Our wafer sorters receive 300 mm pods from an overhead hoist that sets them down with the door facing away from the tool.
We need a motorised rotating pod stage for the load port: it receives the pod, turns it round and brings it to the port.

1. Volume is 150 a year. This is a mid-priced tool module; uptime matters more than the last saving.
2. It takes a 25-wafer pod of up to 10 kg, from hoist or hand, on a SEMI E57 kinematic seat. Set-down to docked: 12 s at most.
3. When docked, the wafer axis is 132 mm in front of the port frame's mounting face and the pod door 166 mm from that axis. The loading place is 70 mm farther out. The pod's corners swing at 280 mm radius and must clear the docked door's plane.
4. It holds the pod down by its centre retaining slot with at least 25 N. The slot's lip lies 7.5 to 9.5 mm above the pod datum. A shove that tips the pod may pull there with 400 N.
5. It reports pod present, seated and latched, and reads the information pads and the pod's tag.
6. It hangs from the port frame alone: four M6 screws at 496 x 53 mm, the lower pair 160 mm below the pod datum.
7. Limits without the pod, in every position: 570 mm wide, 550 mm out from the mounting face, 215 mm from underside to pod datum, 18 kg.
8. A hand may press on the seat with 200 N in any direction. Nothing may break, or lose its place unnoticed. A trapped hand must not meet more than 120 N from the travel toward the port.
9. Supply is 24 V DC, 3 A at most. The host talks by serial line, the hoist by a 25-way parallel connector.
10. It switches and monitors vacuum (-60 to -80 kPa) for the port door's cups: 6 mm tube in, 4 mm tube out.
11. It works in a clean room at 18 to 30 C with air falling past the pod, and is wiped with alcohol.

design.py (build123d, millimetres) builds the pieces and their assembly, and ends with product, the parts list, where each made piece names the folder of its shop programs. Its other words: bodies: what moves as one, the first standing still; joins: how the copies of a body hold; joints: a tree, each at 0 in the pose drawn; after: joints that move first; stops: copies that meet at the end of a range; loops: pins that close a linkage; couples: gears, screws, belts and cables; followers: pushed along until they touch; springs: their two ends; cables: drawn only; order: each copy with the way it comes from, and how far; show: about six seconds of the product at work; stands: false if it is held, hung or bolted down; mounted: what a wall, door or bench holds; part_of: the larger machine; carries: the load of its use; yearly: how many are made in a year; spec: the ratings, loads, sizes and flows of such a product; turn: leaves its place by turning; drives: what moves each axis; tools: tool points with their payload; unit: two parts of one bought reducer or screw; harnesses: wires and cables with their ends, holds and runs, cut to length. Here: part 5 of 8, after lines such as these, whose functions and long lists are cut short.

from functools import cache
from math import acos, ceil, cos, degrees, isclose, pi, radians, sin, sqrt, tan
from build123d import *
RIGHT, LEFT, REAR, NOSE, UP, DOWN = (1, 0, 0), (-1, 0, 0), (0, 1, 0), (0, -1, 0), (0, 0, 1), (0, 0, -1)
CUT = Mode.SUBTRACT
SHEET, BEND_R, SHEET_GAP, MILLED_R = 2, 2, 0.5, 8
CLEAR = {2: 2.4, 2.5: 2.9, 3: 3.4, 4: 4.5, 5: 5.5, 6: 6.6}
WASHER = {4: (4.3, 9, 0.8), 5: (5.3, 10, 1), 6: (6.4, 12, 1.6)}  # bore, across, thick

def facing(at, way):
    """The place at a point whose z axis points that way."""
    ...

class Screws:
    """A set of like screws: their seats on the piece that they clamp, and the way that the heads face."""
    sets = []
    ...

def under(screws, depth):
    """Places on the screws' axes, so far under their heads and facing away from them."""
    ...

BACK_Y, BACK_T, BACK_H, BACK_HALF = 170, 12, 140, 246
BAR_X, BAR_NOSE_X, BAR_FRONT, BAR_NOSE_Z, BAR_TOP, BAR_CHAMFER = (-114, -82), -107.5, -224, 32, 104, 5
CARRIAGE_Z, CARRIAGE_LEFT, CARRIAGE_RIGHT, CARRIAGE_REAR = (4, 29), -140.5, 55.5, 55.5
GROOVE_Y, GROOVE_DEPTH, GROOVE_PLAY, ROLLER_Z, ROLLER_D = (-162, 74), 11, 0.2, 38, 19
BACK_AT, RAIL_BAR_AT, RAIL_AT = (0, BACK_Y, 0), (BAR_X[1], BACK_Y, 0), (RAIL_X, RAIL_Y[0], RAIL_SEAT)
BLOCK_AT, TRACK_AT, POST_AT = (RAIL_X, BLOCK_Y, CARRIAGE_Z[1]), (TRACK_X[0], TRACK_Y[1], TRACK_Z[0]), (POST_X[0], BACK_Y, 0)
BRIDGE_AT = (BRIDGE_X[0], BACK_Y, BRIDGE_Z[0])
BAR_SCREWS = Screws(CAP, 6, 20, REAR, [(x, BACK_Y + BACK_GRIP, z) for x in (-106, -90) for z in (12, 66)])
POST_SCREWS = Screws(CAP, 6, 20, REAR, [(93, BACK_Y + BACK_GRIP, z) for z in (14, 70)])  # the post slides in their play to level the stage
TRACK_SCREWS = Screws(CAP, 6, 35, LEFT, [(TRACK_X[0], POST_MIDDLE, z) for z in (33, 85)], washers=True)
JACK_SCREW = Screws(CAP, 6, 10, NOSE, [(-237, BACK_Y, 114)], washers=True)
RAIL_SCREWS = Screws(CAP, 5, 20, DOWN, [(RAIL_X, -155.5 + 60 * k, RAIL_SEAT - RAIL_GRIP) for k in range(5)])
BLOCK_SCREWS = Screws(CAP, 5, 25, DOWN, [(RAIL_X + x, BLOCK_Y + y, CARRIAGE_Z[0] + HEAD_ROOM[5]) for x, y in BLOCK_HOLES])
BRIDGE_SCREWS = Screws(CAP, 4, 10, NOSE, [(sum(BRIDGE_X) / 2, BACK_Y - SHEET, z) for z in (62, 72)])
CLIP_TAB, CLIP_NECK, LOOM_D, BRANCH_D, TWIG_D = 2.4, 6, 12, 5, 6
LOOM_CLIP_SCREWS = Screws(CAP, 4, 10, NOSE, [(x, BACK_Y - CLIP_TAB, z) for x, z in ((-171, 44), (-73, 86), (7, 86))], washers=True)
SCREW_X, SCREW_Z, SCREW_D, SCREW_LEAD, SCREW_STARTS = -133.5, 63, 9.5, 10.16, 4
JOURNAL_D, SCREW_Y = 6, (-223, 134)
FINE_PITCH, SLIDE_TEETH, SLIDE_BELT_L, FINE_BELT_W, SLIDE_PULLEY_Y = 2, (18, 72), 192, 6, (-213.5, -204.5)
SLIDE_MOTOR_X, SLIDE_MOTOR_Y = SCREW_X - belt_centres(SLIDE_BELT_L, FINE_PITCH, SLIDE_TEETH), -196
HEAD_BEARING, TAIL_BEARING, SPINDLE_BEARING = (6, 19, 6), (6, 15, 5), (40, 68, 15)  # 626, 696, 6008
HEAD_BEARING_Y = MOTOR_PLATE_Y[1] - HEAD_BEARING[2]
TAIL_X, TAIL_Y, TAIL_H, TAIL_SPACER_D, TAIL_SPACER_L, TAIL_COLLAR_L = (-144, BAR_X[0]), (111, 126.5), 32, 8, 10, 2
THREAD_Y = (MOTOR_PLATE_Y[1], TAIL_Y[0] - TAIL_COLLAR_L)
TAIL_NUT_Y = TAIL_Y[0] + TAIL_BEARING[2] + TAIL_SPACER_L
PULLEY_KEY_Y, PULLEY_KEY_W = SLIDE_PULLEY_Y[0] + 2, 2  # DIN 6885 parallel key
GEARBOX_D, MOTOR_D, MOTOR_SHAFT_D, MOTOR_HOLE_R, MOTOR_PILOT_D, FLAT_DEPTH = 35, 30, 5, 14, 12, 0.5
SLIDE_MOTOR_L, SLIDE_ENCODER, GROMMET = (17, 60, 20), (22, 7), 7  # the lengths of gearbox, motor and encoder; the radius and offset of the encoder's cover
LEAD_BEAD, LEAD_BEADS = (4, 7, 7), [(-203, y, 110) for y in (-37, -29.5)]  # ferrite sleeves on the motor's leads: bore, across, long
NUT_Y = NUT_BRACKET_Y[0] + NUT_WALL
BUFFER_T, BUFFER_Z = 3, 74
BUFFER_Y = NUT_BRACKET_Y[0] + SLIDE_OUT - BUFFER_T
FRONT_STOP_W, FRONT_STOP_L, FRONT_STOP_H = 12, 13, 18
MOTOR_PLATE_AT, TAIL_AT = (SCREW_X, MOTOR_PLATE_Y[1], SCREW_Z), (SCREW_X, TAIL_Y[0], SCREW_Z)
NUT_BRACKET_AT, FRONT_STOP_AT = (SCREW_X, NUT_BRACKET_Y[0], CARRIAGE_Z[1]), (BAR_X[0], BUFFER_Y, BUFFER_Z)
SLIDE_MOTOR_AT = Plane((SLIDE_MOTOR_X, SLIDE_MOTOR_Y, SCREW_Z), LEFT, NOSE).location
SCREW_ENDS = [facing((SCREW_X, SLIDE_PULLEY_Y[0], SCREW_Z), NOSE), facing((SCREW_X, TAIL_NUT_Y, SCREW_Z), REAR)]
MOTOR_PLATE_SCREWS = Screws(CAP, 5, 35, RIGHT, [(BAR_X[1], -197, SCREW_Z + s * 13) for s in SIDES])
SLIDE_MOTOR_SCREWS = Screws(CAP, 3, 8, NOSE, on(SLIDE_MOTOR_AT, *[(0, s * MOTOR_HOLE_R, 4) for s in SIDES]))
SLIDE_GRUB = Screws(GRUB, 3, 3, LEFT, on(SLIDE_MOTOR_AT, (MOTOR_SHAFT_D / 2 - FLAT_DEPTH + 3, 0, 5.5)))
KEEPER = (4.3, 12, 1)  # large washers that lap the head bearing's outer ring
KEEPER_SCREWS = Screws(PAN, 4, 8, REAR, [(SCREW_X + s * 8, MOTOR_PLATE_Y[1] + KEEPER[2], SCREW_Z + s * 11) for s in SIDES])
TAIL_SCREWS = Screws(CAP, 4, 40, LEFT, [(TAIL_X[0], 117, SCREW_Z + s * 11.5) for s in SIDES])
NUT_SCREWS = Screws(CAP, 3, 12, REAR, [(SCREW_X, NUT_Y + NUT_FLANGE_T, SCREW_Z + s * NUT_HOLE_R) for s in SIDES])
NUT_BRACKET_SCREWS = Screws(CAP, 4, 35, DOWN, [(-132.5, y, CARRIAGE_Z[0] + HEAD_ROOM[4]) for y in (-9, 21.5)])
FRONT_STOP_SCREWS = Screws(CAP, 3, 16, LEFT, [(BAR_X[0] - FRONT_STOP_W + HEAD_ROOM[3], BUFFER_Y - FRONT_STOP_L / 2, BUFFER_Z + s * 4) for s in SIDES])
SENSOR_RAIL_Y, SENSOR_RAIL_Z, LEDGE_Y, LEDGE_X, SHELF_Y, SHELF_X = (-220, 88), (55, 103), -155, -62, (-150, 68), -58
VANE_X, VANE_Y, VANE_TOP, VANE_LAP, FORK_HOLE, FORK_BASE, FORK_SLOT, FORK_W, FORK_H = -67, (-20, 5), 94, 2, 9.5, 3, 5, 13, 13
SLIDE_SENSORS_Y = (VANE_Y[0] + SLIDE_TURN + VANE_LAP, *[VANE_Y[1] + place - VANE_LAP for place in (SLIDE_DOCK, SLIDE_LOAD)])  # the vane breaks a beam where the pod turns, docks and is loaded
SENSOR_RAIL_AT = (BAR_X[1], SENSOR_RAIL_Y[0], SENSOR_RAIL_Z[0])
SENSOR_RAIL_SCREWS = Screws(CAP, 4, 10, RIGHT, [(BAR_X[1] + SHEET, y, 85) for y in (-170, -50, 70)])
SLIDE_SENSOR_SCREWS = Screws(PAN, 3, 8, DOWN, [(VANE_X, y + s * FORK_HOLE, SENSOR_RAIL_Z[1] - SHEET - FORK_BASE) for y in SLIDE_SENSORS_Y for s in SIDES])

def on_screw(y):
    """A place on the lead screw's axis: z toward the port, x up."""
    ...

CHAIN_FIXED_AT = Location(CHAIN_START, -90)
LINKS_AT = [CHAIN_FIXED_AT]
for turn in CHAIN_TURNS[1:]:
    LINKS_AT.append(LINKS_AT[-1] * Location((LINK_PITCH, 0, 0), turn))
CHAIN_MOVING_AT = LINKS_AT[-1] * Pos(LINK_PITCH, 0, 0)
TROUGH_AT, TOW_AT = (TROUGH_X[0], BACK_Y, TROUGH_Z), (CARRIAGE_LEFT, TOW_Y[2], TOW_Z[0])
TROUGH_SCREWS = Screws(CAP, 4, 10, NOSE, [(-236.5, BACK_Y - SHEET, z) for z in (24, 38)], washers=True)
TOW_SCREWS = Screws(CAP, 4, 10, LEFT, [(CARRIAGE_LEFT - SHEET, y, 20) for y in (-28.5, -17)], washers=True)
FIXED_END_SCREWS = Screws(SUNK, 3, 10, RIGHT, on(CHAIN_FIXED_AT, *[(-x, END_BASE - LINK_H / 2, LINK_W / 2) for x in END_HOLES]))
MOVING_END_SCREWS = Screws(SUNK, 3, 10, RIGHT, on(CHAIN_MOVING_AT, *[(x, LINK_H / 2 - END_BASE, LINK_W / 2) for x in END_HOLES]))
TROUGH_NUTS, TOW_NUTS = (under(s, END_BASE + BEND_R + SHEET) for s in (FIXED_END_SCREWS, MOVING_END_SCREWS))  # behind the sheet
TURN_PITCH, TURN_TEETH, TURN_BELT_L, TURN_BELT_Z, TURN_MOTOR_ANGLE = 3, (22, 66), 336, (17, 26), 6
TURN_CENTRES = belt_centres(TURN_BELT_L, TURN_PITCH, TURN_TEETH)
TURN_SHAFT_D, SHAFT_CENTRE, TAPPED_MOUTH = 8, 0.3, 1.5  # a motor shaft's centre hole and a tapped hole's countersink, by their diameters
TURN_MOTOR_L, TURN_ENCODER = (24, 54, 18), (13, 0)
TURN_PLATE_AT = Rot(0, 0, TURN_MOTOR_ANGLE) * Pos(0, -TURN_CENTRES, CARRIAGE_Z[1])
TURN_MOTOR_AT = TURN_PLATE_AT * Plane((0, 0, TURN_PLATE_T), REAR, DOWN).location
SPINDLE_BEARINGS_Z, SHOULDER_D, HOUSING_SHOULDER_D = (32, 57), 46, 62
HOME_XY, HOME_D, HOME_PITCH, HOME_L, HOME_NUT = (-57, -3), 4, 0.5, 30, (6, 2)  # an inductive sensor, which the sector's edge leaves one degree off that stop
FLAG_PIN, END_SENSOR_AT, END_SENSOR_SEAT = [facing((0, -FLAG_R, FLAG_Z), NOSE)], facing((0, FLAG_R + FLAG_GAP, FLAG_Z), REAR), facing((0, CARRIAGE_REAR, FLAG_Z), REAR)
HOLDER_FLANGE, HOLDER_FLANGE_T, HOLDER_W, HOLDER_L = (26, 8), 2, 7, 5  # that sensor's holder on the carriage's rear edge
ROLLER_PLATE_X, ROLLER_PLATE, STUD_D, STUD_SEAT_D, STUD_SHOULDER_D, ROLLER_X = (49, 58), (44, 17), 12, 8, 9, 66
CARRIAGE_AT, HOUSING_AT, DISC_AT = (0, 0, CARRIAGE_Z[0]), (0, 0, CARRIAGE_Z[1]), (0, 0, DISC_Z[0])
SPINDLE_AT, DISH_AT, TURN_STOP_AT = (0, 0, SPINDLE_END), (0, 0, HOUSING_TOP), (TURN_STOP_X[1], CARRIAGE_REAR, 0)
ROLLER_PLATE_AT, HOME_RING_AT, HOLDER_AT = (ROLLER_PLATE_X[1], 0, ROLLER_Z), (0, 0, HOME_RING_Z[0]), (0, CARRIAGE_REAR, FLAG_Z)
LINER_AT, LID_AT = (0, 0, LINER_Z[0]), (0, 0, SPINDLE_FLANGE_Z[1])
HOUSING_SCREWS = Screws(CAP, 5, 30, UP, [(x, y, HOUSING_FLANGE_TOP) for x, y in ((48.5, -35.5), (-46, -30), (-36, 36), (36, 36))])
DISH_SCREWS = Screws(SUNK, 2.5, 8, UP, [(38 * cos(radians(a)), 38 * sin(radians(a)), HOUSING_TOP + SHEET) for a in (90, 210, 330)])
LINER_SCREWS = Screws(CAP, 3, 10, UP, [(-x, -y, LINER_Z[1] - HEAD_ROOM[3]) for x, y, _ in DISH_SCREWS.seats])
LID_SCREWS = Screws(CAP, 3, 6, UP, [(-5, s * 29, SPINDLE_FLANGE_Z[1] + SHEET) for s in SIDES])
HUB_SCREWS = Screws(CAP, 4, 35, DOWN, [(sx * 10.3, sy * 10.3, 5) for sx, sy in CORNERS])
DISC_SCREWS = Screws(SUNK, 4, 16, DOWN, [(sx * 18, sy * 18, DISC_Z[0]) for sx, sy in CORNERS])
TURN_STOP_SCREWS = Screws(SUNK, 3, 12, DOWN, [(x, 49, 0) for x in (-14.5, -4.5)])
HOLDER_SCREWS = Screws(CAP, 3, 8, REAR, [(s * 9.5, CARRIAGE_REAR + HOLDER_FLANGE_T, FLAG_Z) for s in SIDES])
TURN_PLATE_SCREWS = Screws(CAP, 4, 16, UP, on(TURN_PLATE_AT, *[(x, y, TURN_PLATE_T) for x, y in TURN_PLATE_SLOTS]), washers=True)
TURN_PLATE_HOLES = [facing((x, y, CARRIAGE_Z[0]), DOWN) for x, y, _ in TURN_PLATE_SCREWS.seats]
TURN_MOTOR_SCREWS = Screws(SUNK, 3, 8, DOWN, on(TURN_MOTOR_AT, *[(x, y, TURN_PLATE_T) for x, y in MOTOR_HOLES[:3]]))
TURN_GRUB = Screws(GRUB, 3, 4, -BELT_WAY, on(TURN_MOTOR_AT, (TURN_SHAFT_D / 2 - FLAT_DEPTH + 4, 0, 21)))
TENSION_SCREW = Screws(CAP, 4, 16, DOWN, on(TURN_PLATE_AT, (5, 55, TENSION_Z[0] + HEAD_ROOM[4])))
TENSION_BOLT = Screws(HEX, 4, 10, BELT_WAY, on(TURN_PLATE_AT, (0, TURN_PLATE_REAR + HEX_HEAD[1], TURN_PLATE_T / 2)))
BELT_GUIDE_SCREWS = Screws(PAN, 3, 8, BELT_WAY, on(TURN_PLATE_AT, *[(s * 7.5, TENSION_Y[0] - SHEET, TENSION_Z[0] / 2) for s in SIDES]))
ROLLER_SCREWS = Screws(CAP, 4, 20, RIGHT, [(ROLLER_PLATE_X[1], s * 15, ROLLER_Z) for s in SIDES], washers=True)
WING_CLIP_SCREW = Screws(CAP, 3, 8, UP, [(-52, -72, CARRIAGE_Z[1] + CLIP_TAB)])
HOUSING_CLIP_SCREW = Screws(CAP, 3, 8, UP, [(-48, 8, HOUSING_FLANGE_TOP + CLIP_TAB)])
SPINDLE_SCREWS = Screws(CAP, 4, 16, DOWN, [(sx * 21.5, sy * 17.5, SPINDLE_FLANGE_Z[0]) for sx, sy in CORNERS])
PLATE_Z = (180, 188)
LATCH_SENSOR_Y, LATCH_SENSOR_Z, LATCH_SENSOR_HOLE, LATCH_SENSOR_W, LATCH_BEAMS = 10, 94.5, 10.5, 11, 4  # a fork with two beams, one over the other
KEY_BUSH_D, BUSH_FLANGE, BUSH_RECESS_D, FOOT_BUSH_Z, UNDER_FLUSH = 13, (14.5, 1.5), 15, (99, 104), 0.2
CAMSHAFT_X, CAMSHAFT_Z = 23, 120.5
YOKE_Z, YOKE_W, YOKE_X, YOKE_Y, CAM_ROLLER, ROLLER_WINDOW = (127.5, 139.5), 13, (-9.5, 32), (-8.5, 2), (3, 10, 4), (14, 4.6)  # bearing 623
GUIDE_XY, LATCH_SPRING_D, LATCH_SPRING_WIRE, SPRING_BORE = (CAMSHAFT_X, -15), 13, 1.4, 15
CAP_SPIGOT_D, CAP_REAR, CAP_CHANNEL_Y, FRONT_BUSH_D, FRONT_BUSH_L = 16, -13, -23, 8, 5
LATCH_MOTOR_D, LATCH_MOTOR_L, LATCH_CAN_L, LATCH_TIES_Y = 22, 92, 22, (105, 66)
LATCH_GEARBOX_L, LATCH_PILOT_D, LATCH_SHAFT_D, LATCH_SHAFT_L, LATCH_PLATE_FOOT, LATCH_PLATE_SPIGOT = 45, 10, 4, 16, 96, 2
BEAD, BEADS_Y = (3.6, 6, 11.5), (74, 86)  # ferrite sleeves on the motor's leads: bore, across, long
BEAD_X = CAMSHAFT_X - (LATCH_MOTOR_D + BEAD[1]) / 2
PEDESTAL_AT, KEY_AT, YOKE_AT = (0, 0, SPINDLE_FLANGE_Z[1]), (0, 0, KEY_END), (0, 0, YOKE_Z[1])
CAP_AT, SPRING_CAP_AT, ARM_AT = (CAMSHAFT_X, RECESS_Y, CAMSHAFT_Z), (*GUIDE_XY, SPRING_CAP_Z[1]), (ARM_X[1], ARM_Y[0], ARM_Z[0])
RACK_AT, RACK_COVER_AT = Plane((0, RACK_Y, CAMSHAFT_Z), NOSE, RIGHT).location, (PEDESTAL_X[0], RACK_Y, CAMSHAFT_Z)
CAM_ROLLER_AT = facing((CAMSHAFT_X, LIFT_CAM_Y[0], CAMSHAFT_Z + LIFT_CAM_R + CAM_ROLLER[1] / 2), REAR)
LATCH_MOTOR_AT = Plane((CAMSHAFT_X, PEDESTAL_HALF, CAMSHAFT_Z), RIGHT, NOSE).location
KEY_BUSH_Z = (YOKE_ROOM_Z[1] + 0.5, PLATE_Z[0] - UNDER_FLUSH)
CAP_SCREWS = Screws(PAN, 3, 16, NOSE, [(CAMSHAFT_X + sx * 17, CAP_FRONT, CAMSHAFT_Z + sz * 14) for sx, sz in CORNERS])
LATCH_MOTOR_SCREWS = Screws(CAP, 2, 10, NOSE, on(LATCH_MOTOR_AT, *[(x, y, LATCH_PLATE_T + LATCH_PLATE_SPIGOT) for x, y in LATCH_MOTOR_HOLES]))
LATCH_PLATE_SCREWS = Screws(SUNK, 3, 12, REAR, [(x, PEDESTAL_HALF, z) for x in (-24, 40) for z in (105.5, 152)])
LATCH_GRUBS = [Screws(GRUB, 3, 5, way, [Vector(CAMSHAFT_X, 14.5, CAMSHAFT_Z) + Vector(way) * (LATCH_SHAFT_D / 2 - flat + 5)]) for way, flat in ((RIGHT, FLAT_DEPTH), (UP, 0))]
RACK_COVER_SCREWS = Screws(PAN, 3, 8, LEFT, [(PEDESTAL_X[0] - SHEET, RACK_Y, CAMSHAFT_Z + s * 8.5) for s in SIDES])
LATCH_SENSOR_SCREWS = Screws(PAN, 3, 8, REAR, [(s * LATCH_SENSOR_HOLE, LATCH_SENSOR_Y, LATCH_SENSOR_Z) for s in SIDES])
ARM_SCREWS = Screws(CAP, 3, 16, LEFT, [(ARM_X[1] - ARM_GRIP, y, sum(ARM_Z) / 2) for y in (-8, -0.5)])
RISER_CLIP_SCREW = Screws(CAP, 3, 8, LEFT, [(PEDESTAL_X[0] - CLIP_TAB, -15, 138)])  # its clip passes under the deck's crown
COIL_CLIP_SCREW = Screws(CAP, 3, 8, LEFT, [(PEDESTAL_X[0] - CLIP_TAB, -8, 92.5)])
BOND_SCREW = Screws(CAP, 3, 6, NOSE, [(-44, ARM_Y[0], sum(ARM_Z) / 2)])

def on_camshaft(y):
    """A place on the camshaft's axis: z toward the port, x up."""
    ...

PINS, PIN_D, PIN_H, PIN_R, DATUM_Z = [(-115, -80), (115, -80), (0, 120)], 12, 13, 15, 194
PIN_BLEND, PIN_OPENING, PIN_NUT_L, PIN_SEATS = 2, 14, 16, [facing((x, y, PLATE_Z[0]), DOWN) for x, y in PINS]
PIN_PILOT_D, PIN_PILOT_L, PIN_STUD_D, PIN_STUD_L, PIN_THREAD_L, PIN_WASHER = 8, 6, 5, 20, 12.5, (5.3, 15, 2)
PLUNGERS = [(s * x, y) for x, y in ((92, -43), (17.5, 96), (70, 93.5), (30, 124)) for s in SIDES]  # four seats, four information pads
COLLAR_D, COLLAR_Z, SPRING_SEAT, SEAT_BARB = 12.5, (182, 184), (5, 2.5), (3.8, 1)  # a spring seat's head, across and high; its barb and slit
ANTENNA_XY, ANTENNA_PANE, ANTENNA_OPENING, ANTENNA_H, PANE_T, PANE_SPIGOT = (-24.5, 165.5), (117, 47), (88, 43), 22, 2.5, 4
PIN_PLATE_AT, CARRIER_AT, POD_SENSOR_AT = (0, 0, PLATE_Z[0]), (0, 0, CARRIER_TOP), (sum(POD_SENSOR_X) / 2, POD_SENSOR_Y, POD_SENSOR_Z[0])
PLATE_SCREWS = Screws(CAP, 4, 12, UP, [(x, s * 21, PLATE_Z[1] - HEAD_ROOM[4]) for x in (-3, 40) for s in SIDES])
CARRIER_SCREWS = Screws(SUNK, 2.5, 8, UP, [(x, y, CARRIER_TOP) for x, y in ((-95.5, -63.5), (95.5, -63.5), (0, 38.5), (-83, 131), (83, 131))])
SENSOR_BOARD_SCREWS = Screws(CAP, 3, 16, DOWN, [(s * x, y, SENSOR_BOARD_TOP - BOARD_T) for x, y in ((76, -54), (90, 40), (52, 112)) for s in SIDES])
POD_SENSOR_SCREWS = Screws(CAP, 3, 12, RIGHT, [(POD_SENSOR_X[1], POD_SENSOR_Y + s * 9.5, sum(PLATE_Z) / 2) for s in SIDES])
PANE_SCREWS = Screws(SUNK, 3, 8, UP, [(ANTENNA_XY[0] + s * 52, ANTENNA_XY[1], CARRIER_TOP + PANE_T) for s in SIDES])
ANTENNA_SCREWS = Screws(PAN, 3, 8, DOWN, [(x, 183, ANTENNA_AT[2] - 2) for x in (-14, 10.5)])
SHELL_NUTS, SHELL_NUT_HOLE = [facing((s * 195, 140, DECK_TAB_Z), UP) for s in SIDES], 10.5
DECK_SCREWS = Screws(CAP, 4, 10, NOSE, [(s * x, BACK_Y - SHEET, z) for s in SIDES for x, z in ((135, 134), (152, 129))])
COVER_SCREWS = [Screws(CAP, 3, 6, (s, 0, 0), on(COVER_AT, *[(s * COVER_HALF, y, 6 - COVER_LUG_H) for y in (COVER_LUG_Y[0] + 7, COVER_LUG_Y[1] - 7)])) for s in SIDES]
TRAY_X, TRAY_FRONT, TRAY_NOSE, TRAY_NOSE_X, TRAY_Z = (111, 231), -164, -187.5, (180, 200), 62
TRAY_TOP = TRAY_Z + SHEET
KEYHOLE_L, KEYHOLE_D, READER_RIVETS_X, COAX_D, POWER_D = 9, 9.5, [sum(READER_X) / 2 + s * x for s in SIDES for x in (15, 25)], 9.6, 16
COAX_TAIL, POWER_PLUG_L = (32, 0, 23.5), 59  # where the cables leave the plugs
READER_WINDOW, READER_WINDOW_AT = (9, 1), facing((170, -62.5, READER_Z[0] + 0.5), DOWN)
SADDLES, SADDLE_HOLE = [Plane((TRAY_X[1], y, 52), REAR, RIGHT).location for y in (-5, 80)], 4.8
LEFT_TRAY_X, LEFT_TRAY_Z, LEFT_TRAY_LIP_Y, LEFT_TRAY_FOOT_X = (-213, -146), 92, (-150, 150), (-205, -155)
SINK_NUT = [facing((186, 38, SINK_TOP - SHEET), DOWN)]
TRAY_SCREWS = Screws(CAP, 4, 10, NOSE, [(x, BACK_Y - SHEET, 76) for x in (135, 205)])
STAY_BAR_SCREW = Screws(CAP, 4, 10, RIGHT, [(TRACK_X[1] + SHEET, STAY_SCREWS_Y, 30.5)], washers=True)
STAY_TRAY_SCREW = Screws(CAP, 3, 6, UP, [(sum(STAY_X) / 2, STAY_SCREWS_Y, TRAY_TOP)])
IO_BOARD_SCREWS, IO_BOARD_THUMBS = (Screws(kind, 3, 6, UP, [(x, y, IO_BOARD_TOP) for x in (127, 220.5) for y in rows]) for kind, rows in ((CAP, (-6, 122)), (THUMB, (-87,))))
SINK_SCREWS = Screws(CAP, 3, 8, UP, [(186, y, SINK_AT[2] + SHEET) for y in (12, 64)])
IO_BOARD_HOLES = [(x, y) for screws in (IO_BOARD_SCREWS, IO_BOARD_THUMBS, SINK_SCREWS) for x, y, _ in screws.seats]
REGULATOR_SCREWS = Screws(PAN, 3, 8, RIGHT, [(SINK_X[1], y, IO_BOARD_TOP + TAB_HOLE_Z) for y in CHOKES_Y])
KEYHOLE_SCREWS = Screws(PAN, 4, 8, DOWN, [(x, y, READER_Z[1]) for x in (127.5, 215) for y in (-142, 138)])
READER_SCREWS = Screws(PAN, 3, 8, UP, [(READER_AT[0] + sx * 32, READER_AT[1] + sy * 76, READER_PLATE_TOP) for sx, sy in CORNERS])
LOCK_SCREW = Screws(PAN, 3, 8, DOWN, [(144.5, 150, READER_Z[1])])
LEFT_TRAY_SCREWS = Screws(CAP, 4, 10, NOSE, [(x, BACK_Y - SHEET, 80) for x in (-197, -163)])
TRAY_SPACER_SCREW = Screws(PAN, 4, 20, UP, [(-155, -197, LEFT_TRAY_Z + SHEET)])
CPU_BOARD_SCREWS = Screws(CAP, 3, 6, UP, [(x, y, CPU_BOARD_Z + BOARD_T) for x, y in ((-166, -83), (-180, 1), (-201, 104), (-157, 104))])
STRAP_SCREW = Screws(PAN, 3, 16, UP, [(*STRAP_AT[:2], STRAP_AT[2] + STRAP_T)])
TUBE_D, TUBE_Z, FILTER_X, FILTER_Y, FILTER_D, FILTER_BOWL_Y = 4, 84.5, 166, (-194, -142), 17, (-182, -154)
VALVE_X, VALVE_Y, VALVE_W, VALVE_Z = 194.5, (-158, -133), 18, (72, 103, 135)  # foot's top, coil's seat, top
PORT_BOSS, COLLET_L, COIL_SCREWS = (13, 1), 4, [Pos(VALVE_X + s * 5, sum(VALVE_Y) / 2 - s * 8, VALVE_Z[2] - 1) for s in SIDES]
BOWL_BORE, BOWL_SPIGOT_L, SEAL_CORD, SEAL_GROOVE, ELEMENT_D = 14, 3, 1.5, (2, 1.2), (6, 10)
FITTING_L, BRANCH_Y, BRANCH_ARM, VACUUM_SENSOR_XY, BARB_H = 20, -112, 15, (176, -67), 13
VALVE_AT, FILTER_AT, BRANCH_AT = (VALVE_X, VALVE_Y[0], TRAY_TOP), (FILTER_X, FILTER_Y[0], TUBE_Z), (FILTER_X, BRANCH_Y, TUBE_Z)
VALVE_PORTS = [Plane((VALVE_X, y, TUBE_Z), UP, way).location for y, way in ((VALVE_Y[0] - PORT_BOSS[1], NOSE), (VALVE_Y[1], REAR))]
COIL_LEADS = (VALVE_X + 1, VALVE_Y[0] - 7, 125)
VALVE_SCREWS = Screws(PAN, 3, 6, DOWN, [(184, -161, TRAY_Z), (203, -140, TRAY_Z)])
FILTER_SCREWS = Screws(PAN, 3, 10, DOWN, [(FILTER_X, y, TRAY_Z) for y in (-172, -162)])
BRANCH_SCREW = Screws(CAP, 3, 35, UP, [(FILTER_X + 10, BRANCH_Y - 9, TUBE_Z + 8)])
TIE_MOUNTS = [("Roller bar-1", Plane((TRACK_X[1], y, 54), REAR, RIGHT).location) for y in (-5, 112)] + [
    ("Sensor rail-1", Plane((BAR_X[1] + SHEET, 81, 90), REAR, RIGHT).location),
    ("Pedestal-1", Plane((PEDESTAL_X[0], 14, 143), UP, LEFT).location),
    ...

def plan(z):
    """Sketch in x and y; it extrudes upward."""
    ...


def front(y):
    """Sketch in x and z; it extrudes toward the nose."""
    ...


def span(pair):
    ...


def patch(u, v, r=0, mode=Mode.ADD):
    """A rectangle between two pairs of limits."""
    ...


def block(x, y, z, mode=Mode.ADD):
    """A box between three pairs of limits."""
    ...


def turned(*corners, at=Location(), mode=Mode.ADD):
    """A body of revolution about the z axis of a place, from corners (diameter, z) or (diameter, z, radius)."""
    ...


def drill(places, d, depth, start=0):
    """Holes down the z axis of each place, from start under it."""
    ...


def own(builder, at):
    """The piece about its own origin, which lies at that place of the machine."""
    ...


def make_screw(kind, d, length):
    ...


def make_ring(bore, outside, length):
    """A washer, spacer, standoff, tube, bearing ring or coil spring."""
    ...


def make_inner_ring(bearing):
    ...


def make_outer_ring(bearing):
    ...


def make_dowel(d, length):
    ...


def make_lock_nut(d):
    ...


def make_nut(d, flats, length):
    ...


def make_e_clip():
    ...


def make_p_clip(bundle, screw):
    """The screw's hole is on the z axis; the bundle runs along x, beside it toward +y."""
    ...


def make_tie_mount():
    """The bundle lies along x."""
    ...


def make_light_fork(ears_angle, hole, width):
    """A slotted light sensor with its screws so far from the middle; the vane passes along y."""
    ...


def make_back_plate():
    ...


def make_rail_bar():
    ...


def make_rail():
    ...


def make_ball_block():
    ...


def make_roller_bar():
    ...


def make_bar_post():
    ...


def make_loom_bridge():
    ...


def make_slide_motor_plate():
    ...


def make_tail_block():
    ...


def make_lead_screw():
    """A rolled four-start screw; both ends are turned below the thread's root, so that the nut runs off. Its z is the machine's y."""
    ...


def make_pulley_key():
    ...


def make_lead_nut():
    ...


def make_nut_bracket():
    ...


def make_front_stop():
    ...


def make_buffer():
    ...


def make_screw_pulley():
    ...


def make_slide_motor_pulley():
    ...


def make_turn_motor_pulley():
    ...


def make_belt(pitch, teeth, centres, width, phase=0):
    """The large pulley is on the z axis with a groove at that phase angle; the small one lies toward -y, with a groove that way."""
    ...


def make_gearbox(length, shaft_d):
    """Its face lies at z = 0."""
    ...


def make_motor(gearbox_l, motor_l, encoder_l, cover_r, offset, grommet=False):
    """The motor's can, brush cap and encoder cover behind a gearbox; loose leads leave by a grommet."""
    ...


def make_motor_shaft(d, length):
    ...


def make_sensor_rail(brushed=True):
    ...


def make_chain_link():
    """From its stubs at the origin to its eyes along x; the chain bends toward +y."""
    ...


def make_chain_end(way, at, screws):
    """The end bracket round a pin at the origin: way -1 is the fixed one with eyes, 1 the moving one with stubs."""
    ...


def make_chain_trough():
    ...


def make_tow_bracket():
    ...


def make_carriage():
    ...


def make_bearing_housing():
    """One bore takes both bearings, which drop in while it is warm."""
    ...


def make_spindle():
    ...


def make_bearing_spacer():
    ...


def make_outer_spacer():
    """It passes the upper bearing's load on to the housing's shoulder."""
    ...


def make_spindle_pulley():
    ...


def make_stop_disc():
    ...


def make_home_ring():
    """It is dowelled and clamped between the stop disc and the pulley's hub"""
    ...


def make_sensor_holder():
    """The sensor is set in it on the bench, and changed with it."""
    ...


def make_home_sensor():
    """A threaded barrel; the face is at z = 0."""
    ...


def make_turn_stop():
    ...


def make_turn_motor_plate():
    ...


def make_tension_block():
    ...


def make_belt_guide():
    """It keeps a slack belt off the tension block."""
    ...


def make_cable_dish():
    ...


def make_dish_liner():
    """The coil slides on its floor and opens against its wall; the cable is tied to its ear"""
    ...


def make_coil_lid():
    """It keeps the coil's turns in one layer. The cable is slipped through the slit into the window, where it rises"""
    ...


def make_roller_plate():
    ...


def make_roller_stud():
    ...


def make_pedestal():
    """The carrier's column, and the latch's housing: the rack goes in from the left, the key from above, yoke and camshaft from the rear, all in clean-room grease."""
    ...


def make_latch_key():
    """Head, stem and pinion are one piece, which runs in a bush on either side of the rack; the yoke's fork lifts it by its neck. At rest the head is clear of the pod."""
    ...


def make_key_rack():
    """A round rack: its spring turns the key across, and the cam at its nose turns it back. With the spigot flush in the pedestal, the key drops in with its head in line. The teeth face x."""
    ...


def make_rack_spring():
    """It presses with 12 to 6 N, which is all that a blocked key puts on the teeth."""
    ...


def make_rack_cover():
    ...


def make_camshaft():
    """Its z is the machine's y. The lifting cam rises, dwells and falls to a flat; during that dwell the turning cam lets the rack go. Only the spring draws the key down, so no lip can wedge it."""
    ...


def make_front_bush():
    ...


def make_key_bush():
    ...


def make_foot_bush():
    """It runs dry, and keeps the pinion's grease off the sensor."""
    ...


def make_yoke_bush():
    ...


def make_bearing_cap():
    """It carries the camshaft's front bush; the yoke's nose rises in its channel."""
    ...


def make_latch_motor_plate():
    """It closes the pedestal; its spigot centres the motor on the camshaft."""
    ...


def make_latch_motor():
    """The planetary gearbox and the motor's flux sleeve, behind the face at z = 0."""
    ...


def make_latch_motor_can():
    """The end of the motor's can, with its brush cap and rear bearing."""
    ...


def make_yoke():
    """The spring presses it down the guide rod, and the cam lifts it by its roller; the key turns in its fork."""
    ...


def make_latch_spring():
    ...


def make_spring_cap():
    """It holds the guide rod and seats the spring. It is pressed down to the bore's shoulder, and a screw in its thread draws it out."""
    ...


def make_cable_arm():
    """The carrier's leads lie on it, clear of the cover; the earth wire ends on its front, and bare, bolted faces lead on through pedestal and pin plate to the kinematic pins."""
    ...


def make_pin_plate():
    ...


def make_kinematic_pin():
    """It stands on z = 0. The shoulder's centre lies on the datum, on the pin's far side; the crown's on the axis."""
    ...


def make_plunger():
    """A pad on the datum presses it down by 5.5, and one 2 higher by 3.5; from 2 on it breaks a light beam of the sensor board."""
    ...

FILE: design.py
def make_reader_window():
    """The infrared filter through which it reads an operator's badge."""
    with BuildPart() as p:
        with BuildSketch():
            Circle(READER_WINDOW[0] / 2)
        extrude(amount=-READER_WINDOW[1])
    return p.part


@cache
def make_reader_rivet():
    with BuildPart() as p:
        turned((0, 0), (6, 0), (6, 2, 1.5), (0, 2))
    return p.part


def socket_barrel(d):
    turned((0, 0), (d + 3, 0), (d + 3, 1.5), (d, 1.5), (d, 12), (0, 12))


def make_power_socket():
    with BuildPart() as p:
        socket_barrel(POWER_D)
    return p.part


def make_coax_socket():
    with BuildPart() as p:
        socket_barrel(COAX_D)
        with Locations(facing((0, 0, 8), RIGHT)):  # bayonet studs
            Cylinder(1, COAX_D + 2)
    return p.part


def flutes(d, z, count, width):
    """Grooves for the fingers along a ring on the z axis."""
    with BuildSketch(plan(z[0]), mode=Mode.PRIVATE) as grooves:
        with PolarLocations(d / 2 + width / 4, count):
            Circle(width / 2)
    extrude(grooves.sketch, amount=span(z), mode=CUT)


def make_coax_plug():
    """An angled bayonet plug on the socket's axis; the cable leaves along x."""
    elbow = facing((0, 0, COAX_TAIL[2]), RIGHT)
    with BuildPart() as p:
        turned((0, 12), (COAX_D, 12), (COAX_D, 3), (13, 3), (13, 10), (14.5, 10), (14.5, 16), (10, 16), (10, COAX_TAIL[2]), (0, COAX_TAIL[2]))
        flutes(14.5, (10, 16), 36, 1)
        block((-7, 7), (-1.05, 1.05), (3, 9.2), CUT)  # the bayonet's slots run straight
        turned((0, -5.5), (11, -5.5, 0.4), (11, 4), (12, 4), (12, 12), (5, 12), (5, 26), (3.5, 26), (3.5, COAX_TAIL[0]), (0, COAX_TAIL[0]), at=elbow)
        with BuildSketch(Plane(elbow).offset(12)):
            RegularPolygon(7, 6, major_radius=False)
        extrude(amount=6)
    return p.part


def make_power_plug():
    with BuildPart() as p:
        turned((0, 12), (POWER_D, 12), (POWER_D, 17), (20, 17), (20, 24), (18.5, 25), (18, 42), (13, 43), (13, 44), (16.5, 45), (16, 56, 2), (10, POWER_PLUG_L), (0, POWER_PLUG_L))
        flutes(20, (17, 25), 40, 1.2)
        flutes(16, (44, POWER_PLUG_L), 8, 4)
    return p.part


def make_power_plug_ring():
    with BuildPart() as p:
        turned((POWER_D, 6), (20, 6), (21, 6.5), (21, 10), (20, 10.5), (21, 11), (21, 16.5), (20, 17), (POWER_D, 17))
    return p.part


@cache
def make_wire_saddle():
    with BuildPart() as p:
        with BuildSketch(front(2.5)):
            patch((-12, 12), (0, 14), 2)
            patch((-10, 10), (2, 12), 1, CUT)
        extrude(amount=5)
        turned((0, 0), (SADDLE_HOLE, 0), (SADDLE_HOLE, -SHEET), (6, -SHEET), (2, -7), (0, -7))
    return p.part


# ================================================================ vacuum
def make_valve_foot():
    with BuildPart() as p:
        block((VALVE_X - 14, VALVE_X + 11), (VALVE_Y[0] - 6, VALVE_Y[1]), (TRAY_TOP, TRAY_TOP + 3))
        block((VALVE_X - 7.5, VALVE_X + 11), (VALVE_Y[0] - 6, VALVE_Y[1]), (TRAY_TOP + 3, VALVE_Z[0]))
        block((VALVE_X - 7.5, VALVE_X + 11), (VALVE_Y[0] - 6, VALVE_Y[0] + 6), (TRAY_TOP + 3, TRAY_TOP + 5), CUT)
        drill(VALVE_SCREWS.places, 3, 7.5, SHEET)
    return own(p, VALVE_AT)


def make_valve_body():
    with BuildPart() as p:
        with BuildSketch(plan(VALVE_Z[0])):
            patch((VALVE_X - VALVE_W / 2, VALVE_X + VALVE_W / 2), VALVE_Y, 1.5)
        extrude(amount=VALVE_Z[1] - VALVE_Z[0])
        turned((0, 0), (PORT_BOSS[0], 0, 0.5), (PORT_BOSS[0], -PORT_BOSS[1]), (0, -PORT_BOSS[1]), at=VALVE_PORTS[0])
        drill(VALVE_PORTS, 5, 5)
        drill(VALVE_PORTS, 2.5, 9)
        drill([facing((VALVE_X + 5, VALVE_Y[0], 93), NOSE)], 3.5, 2)
    return own(p, VALVE_AT)


def make_valve_button():
    with BuildPart() as p:
        turned((0, 0), (5, 0), (5, 1.5, 0.5), (0, 1.5))
    return p.part


def make_valve_coil():
    with BuildPart() as p:
        with BuildSketch(plan(VALVE_Z[1])):
            patch((VALVE_X - VALVE_W / 2, VALVE_X + VALVE_W / 2), VALVE_Y, 1.5)
        extrude(amount=VALVE_Z[2] - VALVE_Z[1])
        chamfer(p.edges().group_by(Axis.Z)[-1], 1)
        block((VALVE_X - 5, VALVE_X + 7), (VALVE_Y[0] - 4, VALVE_Y[0]), (COIL_LEADS[2] - 5, COIL_LEADS[2] + 6))  # the leads' grommet
        block((VALVE_X - 2.5, VALVE_X + 4.5), (COIL_LEADS[1], VALVE_Y[0]), (COIL_LEADS[2] - 2.5, COIL_LEADS[2] + 2.5))
        drill([Pos(VALVE_X, VALVE_Y[0] + 10, VALVE_Z[2])], 9, 0.5)
        drill(COIL_SCREWS, 5, 1, -1)
        drill(COIL_SCREWS, 2.5, VALVE_Z[2] - VALVE_Z[1])
    return own(p, VALVE_AT)


@cache
def make_coil_screw():
    shank = VALVE_Z[1] + 1 - VALVE_Z[2]
    with BuildPart() as p:
        turned((0, 1.8), (4.5, 1.8, 1.2), (4.5, 0), (2.5, 0), (2.5, shank), (0, shank))
        with BuildSketch(plan(1.8)):
            Rectangle(2.5, 0.6)
            Rectangle(0.6, 2.5)
        extrude(amount=-1.2, mode=CUT)
    return p.part


def push_in(place, tube, depth):
    """The release collar and the bore of a push-in port whose mouth lies at that place."""
    turned((0, -COLLET_L), (tube + 2.5, -COLLET_L), (tube + 2.5, -1.2), (tube + 4.5, -1.2), (tube + 4.5, 0), (0, 0), at=place)
    drill([place], tube, depth)


def make_straight_fitting():
    """A hexagon key turns it from inside."""
    with BuildPart() as p:
        turned((0, -3.5), (5, -3.5), (5, 0), (8, 0), (8, FITTING_L - COLLET_L, 0.5), (0, FITTING_L - COLLET_L))
        drill([Pos(0, 0, FITTING_L)], TUBE_D, 12)
        with BuildSketch():
            RegularPolygon(1.25, 6, major_radius=False)
        extrude(amount=FITTING_L, both=True, mode=CUT)
    return p.part


def make_release_collar():
    with BuildPart() as p:
        push_in(Location(), TUBE_D, COLLET_L)
    return p.part


def make_supply_elbow():
    """Its thread is on the z axis; the port for 6 mm tube faces x."""
    with BuildPart() as p:
        turned((0, -3.5), (5, -3.5), (5, 0), (9, 0), (9, 8), (0, 8))
        turned((0, -6), (13, -6, 3), (13, 15), (0, 15), at=facing((0, 0, 8), RIGHT))
        push_in(facing((18, 0, 8), RIGHT), 6, 20)
        drill([Pos(0, 0, 8)], 2.5, 12)
    return p.part


@cache
def make_filter_cap():
    """It closes the bowl at z = 0, with a groove for the seal. Both caps lead into the element's bore"""
    length, seat, groove = FILTER_BOWL_Y[0] - FILTER_Y[0], -BOWL_SPIGOT_L, BOWL_BORE - 2 * SEAL_GROOVE[1]
    with BuildPart() as p:
        turned((0, seat - 2), (ELEMENT_D[0], seat - 2), (ELEMENT_D[0], seat), (BOWL_BORE, seat), (BOWL_BORE, -SEAL_GROOVE[0]), (groove, -SEAL_GROOVE[0]), (groove, 0),
               (FILTER_D + 1.5, 0), (FILTER_D + 1.5, 5.5, 3), (10, 8), (10, length - 2.5), (0, length - 2.5))
        with BuildSketch():
            with PolarLocations(FILTER_D / 2 + 0.9, 24):
                Circle(0.7)
        extrude(amount=length, mode=CUT)
        push_in(Pos(0, 0, length), TUBE_D, length - 1)
        Hole(1.25)
    return p.part


@cache
def make_filter_seal():
    with BuildPart() as p:
        Torus((BOWL_BORE - SEAL_GROOVE[1]) / 2, SEAL_CORD / 2)
    return p.part


def make_filter_holder():
    near, far = FILTER_BOWL_Y[0] + 0.5, FILTER_BOWL_Y[1] - 0.5
    with BuildPart() as p:
        block((FILTER_X - 7.5, FILTER_X + 7.5), (near, far), (TRAY_TOP, TRAY_TOP + 3))
        with BuildSketch(front(near + 4), front(far)):
            patch((FILTER_X - 9.5, FILTER_X + 9.5), (TRAY_TOP, TUBE_Z + 10), 2)
            patch((FILTER_X - 6.5, FILTER_X + 6.5), (TRAY_TOP + 3, TUBE_Z - 10), 1, CUT)
            with Locations((FILTER_X, TUBE_Z)):
                Circle(FILTER_D / 2 + 2)
                Circle(FILTER_D / 2, mode=CUT)
            patch((FILTER_X - 7.8, FILTER_X + 7.8), (TUBE_Z, TUBE_Z + FILTER_D), mode=CUT)
        extrude(amount=4)
        drill(FILTER_SCREWS.places, CLEAR[3], 3, SHEET)
    return own(p, FILTER_AT)


def make_branch_fitting():
    """Three ports at right angles: to the filter, to the sensor, and to the door's cups."""
    with BuildPart() as p:
        Sphere(5.3)
        for way in (NOSE, UP, RIGHT):
            turned((0, 0), (10, 0), (10, BRANCH_ARM - 3), (0, BRANCH_ARM - 3), at=facing((0, 0, 0), way))
        x, y, top = Vector(BRANCH_SCREW.seats[0]) - Vector(BRANCH_AT)
        block((0, x), (y, 0), (-2, 2))
        turned((0, TRAY_TOP - TUBE_Z), (7, TRAY_TOP - TUBE_Z), (7, top), (0, top), at=Pos(x, y, 0))
        for way in (NOSE, UP, RIGHT):
            push_in(facing(Vector(way) * BRANCH_ARM, way), TUBE_D, BRANCH_ARM - 2.2)
        Box(5, 5, 5, mode=CUT)
        drill([Pos(x, y, top)], CLEAR[3], BRANCH_SCREW.length)
    return p.part


def make_vacuum_sensor():
    with BuildPart() as p:
        block((-5.3, 5.3), (-5.3, 5.3), (0, 5))
        turned((0, 5), (6, 5), (6, 7), (3, 7), (3, BARB_H), (0, BARB_H))
        with BuildSketch():
            with GridLocations(2.54, 0, 4, 1):
                Rectangle(1, 18)
        extrude(amount=0.6)
        drill([Pos(0, 0, BARB_H)], 1.5, 8)
    return p.part


# ================================================================ assembly
CLINCH_NUTS = {"Sensor rail-1": under(SLIDE_SENSOR_SCREWS, FORK_BASE + SHEET), "Carrier cover-1": under(PANE_SCREWS, PANE_T + SHEET),
               "Rear deck-1": [place for screws in COVER_SCREWS for place in under(screws, 2 * SHEET)], "Heat sink-1": SINK_NUT,
               "Tray stay-1": under(STAY_TRAY_SCREW, 2 * SHEET), "Right tray-1": under(BRANCH_SCREW, BRANCH_SCREW.seats[0][2] - TRAY_Z),
               "Chain trough-1": TROUGH_NUTS, "Tow bracket-1": TOW_NUTS}
BOARD_STANDOFFS = {"Right tray-1": [*[Pos(x, y, TRAY_Z) for x, y in IO_BOARD_HOLES], facing((*LOCK_SCREW.seats[0][:2], TRAY_TOP), DOWN)],
                   "Left tray-1": [Pos(x, y, LEFT_TRAY_Z) for x, y, _ in CPU_BOARD_SCREWS.seats]}
READER_STANDOFFS = {"Right tray-1": [facing((x, y, TRAY_TOP), DOWN) for x, y, _ in KEYHOLE_SCREWS.seats]}
LOOM_CLIPS = [Plane((x, BACK_Y, z), RIGHT, NOSE).location for x, _, z in LOOM_CLIP_SCREWS.seats]
MOTOR_CLIP, *CABLE_CLIPS = [Plane(under(screw, CLIP_TAB)[0].position, along, screw.way).location
                            for screw, along in ((WING_CLIP_SCREW, RIGHT), (HOUSING_CLIP_SCREW, REAR), (RISER_CLIP_SCREW, DOWN), (COIL_CLIP_SCREW, REAR))]

PRESSED_IN = {"Clinch nut": CLINCH_NUTS, "Board standoff": BOARD_STANDOFFS, "Reader standoff": READER_STANDOFFS, "Shell nut": {"Rear deck-1": SHELL_NUTS}}


def screws(kind, d, length):
    return [place * Pos(0, 0, s.lift) * make_screw(kind, d, length) for s in Screws.sets if (s.kind, s.d, s.length) == (kind, d, length) for place in s.places]


def washers(d):
    return [place * make_ring(*WASHER[d]) for s in Screws.sets if s.washers and s.d == d for place in s.places]


def dowels(places, d, length):
    return [place * Pos(0, 0, -length) * make_dowel(d, length) for place in places]


def pressed_in(name):
    return [place for places in PRESSED_IN[name].values() for place in places]


if __name__ == "__main__":
    assembly = Compound(children=[
        Location(BACK_AT) * make_back_plate(),  # Back plate-1
        Location(RAIL_BAR_AT) * make_rail_bar(),  # Rail bar-1
        Location(RAIL_AT) * make_rail(),  # Rail-1
        Location(BLOCK_AT) * make_ball_block(),  # Ball block-1
        Location(TRACK_AT) * make_roller_bar(),  # Roller bar-1
        Location(POST_AT) * make_bar_post(),  # Bar post-1
        Location(BRIDGE_AT) * make_loom_bridge(),  # Loom bridge-1
        *[place * make_p_clip(LOOM_D, 4) for place in LOOM_CLIPS],  # Loom clip
        Location(MOTOR_PLATE_AT) * make_slide_motor_plate(),  # Slide motor plate-1
        Location(TAIL_AT) * make_tail_block(),  # Tail block-1
        on_screw(0) * make_lead_screw(),  # Lead screw-1
        on_screw(NUT_Y) * make_lead_nut(),  # Lead nut-1
        Location(NUT_BRACKET_AT) * make_nut_bracket(),  # Nut bracket-1
        on_screw(HEAD_BEARING_Y) * make_inner_ring(HEAD_BEARING),  # Head bearing inner-1
        on_screw(HEAD_BEARING_Y) * make_outer_ring(HEAD_BEARING),  # Head bearing outer-1
        *[place * make_ring(*KEEPER) for place in under(KEEPER_SCREWS, 0)],  # Keeper washer
        on_screw(TAIL_Y[0]) * make_inner_ring(TAIL_BEARING),  # Tail bearing inner-1
        on_screw(TAIL_Y[0]) * make_outer_ring(TAIL_BEARING),  # Tail bearing outer-1
        on_screw(SLIDE_PULLEY_Y[0]) * make_screw_pulley(),  # Screw pulley-1
        on_screw(PULLEY_KEY_Y) * make_pulley_key(),  # Pulley key-1
        on_screw(THREAD_Y[1]) * make_ring(JOURNAL_D + 0.1, TAIL_SPACER_D, TAIL_COLLAR_L),  # Tail collar-1
        on_screw(TAIL_NUT_Y - TAIL_SPACER_L) * make_ring(JOURNAL_D + 0.1, TAIL_SPACER_D, TAIL_SPACER_L),  # Tail spacer-1
        *[place * make_ring(*WASHER[5]) for place in SCREW_ENDS],  # Washer M5
        *[place * Pos(0, 0, WASHER[5][2]) * make_lock_nut(5) for place in SCREW_ENDS],  # Lock nut M5
        SLIDE_MOTOR_AT * make_gearbox(SLIDE_MOTOR_L[0], MOTOR_SHAFT_D),  # Slide gearbox-1
        SLIDE_MOTOR_AT * make_motor(*SLIDE_MOTOR_L, *SLIDE_ENCODER, grommet=True),  # Slide motor-1
        SLIDE_MOTOR_AT * make_motor_shaft(MOTOR_SHAFT_D, 19),  # Slide motor shaft-1
        SLIDE_MOTOR_AT * make_slide_motor_pulley(),  # Slide motor pulley-1
        *[facing(at, REAR) * make_ring(*LEAD_BEAD) for at in LEAD_BEADS],  # Lead bead
        on_screw((sum(SLIDE_PULLEY_Y) - FINE_BELT_W) / 2) * make_belt(FINE_PITCH, SLIDE_TEETH, SCREW_X - SLIDE_MOTOR_X, FINE_BELT_W),  # Slide belt-1
        Location(FRONT_STOP_AT) * make_front_stop(),  # Front stop-1
        facing((BAR_X[0] - FRONT_STOP_W / 2, BUFFER_Y, BUFFER_Z), NOSE) * make_buffer(),  # Buffer-1
        Location(SENSOR_RAIL_AT) * make_sensor_rail(),  # Sensor rail-1
        *[Plane((VANE_X, y, SENSOR_RAIL_Z[1] - SHEET), RIGHT, DOWN).location * make_light_fork(90, FORK_HOLE, FORK_W) for y in SLIDE_SENSORS_Y],  # Slide sensor
        Location(TROUGH_AT) * make_chain_trough(),  # Chain trough-1
        Location(TOW_AT) * make_tow_bracket(),  # Tow bracket-1
        CHAIN_FIXED_AT * make_chain_end(-1, CHAIN_FIXED_AT, FIXED_END_SCREWS),  # Chain fixed end-1
        *[place * make_chain_link() for place in LINKS_AT],  # Chain link
        CHAIN_MOVING_AT * make_chain_end(1, CHAIN_MOVING_AT, MOVING_END_SCREWS),  # Chain moving end-1
        Location(CARRIAGE_AT) * make_carriage(),  # Carriage-1
        Location(HOUSING_AT) * make_bearing_housing(),  # Bearing housing-1
        *[Pos(0, 0, z) * make_inner_ring(SPINDLE_BEARING) for z in SPINDLE_BEARINGS_Z],  # Spindle bearing inner
        *[Pos(0, 0, z) * make_outer_ring(SPINDLE_BEARING) for z in SPINDLE_BEARINGS_Z],  # Spindle bearing outer
        Pos(0, 0, SPINDLE_BEARINGS_Z[0] + SPINDLE_BEARING[2]) * make_bearing_spacer(),  # Bearing spacer-1
        Pos(0, 0, SPINDLE_BEARINGS_Z[0] + SPINDLE_BEARING[2]) * make_outer_spacer(),  # Outer spacer-1
        Location(SPINDLE_AT) * make_spindle(),  # Spindle-1
        Location(DISC_AT) * make_spindle_pulley(),  # Spindle pulley-1
        Location(DISC_AT) * make_stop_disc(),  # Stop disc-1
        Location(HOME_RING_AT) * make_home_ring(),  # Home ring-1
        Location(TURN_STOP_AT) * make_turn_stop(),  # Turn stop-1
        Pos(*HOME_XY, CARRIAGE_Z[0]) * make_home_sensor(),  # Home sensor-1
        Pos(*HOME_XY, CARRIAGE_Z[1]) * make_nut(HOME_D, *HOME_NUT),  # Home sensor nut-1
        END_SENSOR_AT * make_home_sensor(),  # Home sensor-2
        END_SENSOR_SEAT * Pos(0, 0, HOLDER_L) * make_nut(HOME_D, *HOME_NUT),  # Home sensor nut-2
        Location(HOLDER_AT) * make_sensor_holder(),  # Sensor holder-1
        TURN_PLATE_AT * make_turn_motor_plate(),  # Turn motor plate-1
        TURN_PLATE_AT * make_tension_block(),  # Tension block-1
        TURN_PLATE_AT * make_belt_guide(),  # Belt guide-1
        TURN_MOTOR_AT * make_gearbox(TURN_MOTOR_L[0], TURN_SHAFT_D),  # Turn gearbox-1
        TURN_MOTOR_AT * make_motor(*TURN_MOTOR_L, *TURN_ENCODER),  # Turn motor-1
        TURN_MOTOR_AT * make_motor_shaft(TURN_SHAFT_D, 24),  # Turn motor shaft-1
        TURN_MOTOR_AT * make_turn_motor_pulley(),  # Turn motor pulley-1
        Location((0, 0, TURN_BELT_Z[0]), TURN_MOTOR_ANGLE) * make_belt(TURN_PITCH, TURN_TEETH, TURN_CENTRES, span(TURN_BELT_Z), -TURN_MOTOR_ANGLE),  # Turn belt-1
        Location(DISH_AT) * make_cable_dish(),  # Cable dish-1
        Location(LINER_AT) * make_dish_liner(),  # Dish liner-1
        Location(LID_AT) * make_coil_lid(),  # Coil lid-1
        Location(ROLLER_PLATE_AT) * make_roller_plate(),  # Roller plate-1
        facing(ROLLER_PLATE_AT, RIGHT) * make_roller_stud(),  # Roller stud-1
        facing((ROLLER_X, 0, ROLLER_Z), RIGHT) * make_inner_ring(HEAD_BEARING),  # Roller inner-1
        facing((ROLLER_X, 0, ROLLER_Z), RIGHT) * make_outer_ring(HEAD_BEARING),  # Roller outer-1
        Plane((ROLLER_X + HEAD_BEARING[2], 0, ROLLER_Z), DOWN, RIGHT).location * make_e_clip(),  # Retaining clip-1
        Location(PEDESTAL_AT) * make_pedestal(),  # Pedestal-1
        Location(KEY_AT) * make_latch_key(),  # Latch key-1
        Pos(0, 0, KEY_BUSH_Z[0]) * make_key_bush(),  # Key bush-1
        facing((0, 0, FOOT_BUSH_Z[1]), DOWN) * make_foot_bush(),  # Foot bush-1
        RACK_AT * make_key_rack(),  # Key rack-1
        facing(RACK_COVER_AT, RIGHT) * make_rack_spring(),  # Rack spring-1
        Location(RACK_COVER_AT) * make_rack_cover(),  # Rack cover-1
        on_camshaft(0) * make_camshaft(),  # Camshaft-1
        Location(CAP_AT) * make_bearing_cap(),  # Bearing cap-1
        on_camshaft(CAP_REAR - FRONT_BUSH_L) * make_front_bush(),  # Front bush-1
        LATCH_MOTOR_AT * make_latch_motor_plate(),  # Latch motor plate-1
        LATCH_MOTOR_AT * make_latch_motor(),  # Latch motor-1
        LATCH_MOTOR_AT * Pos(0, 0, LATCH_CAN_L - LATCH_MOTOR_L) * make_latch_motor_can(),  # Latch motor can-1
        LATCH_MOTOR_AT * make_motor_shaft(LATCH_SHAFT_D, LATCH_SHAFT_L),  # Latch motor shaft-1
        *[facing((BEAD_X, y, CAMSHAFT_Z), REAR) * make_ring(*BEAD) for y in BEADS_Y],  # Ferrite bead
        Location(YOKE_AT) * make_yoke(),  # Yoke-1
        Pos(*GUIDE_XY, YOKE_Z[0]) * make_yoke_bush(),  # Yoke bush-1
        CAM_ROLLER_AT * make_inner_ring(CAM_ROLLER),  # Cam roller inner-1
        CAM_ROLLER_AT * make_outer_ring(CAM_ROLLER),  # Cam roller outer-1
        Pos(*GUIDE_XY, YOKE_Z[1]) * make_latch_spring(),  # Latch spring-1
        Location(SPRING_CAP_AT) * make_spring_cap(),  # Spring cap-1
        Plane((0, LATCH_SENSOR_Y, LATCH_SENSOR_Z), RIGHT, NOSE).location * make_light_fork(0, LATCH_SENSOR_HOLE, LATCH_SENSOR_W),  # Key sensor-1
        Location(ARM_AT) * make_cable_arm(),  # Cable arm-1
        *[place * make_p_clip(BRANCH_D, 3) for place in CABLE_CLIPS],  # Cable clip
        MOTOR_CLIP * make_p_clip(TWIG_D, 3),  # Motor clip-1
        *[place * make_tie_mount() for _, place in TIE_MOUNTS],  # Tie mount
        Location(PIN_PLATE_AT) * make_pin_plate(),  # Pin plate-1

        *[Pos(x, y, PLATE_Z[1]) * make_kinematic_pin() for x, y in PINS],  # Kinematic pin
        *[place * make_ring(*PIN_WASHER) for place in PIN_SEATS],  # Pin washer
        *[place * Pos(0, 0, PIN_WASHER[2]) * make_nut(PIN_STUD_D, 8, PIN_NUT_L) for place in PIN_SEATS],  # Pin nut
        *[Pos(x, y, COLLAR_Z[0]) * make_plunger() for x, y in PLUNGERS],  # Plunger
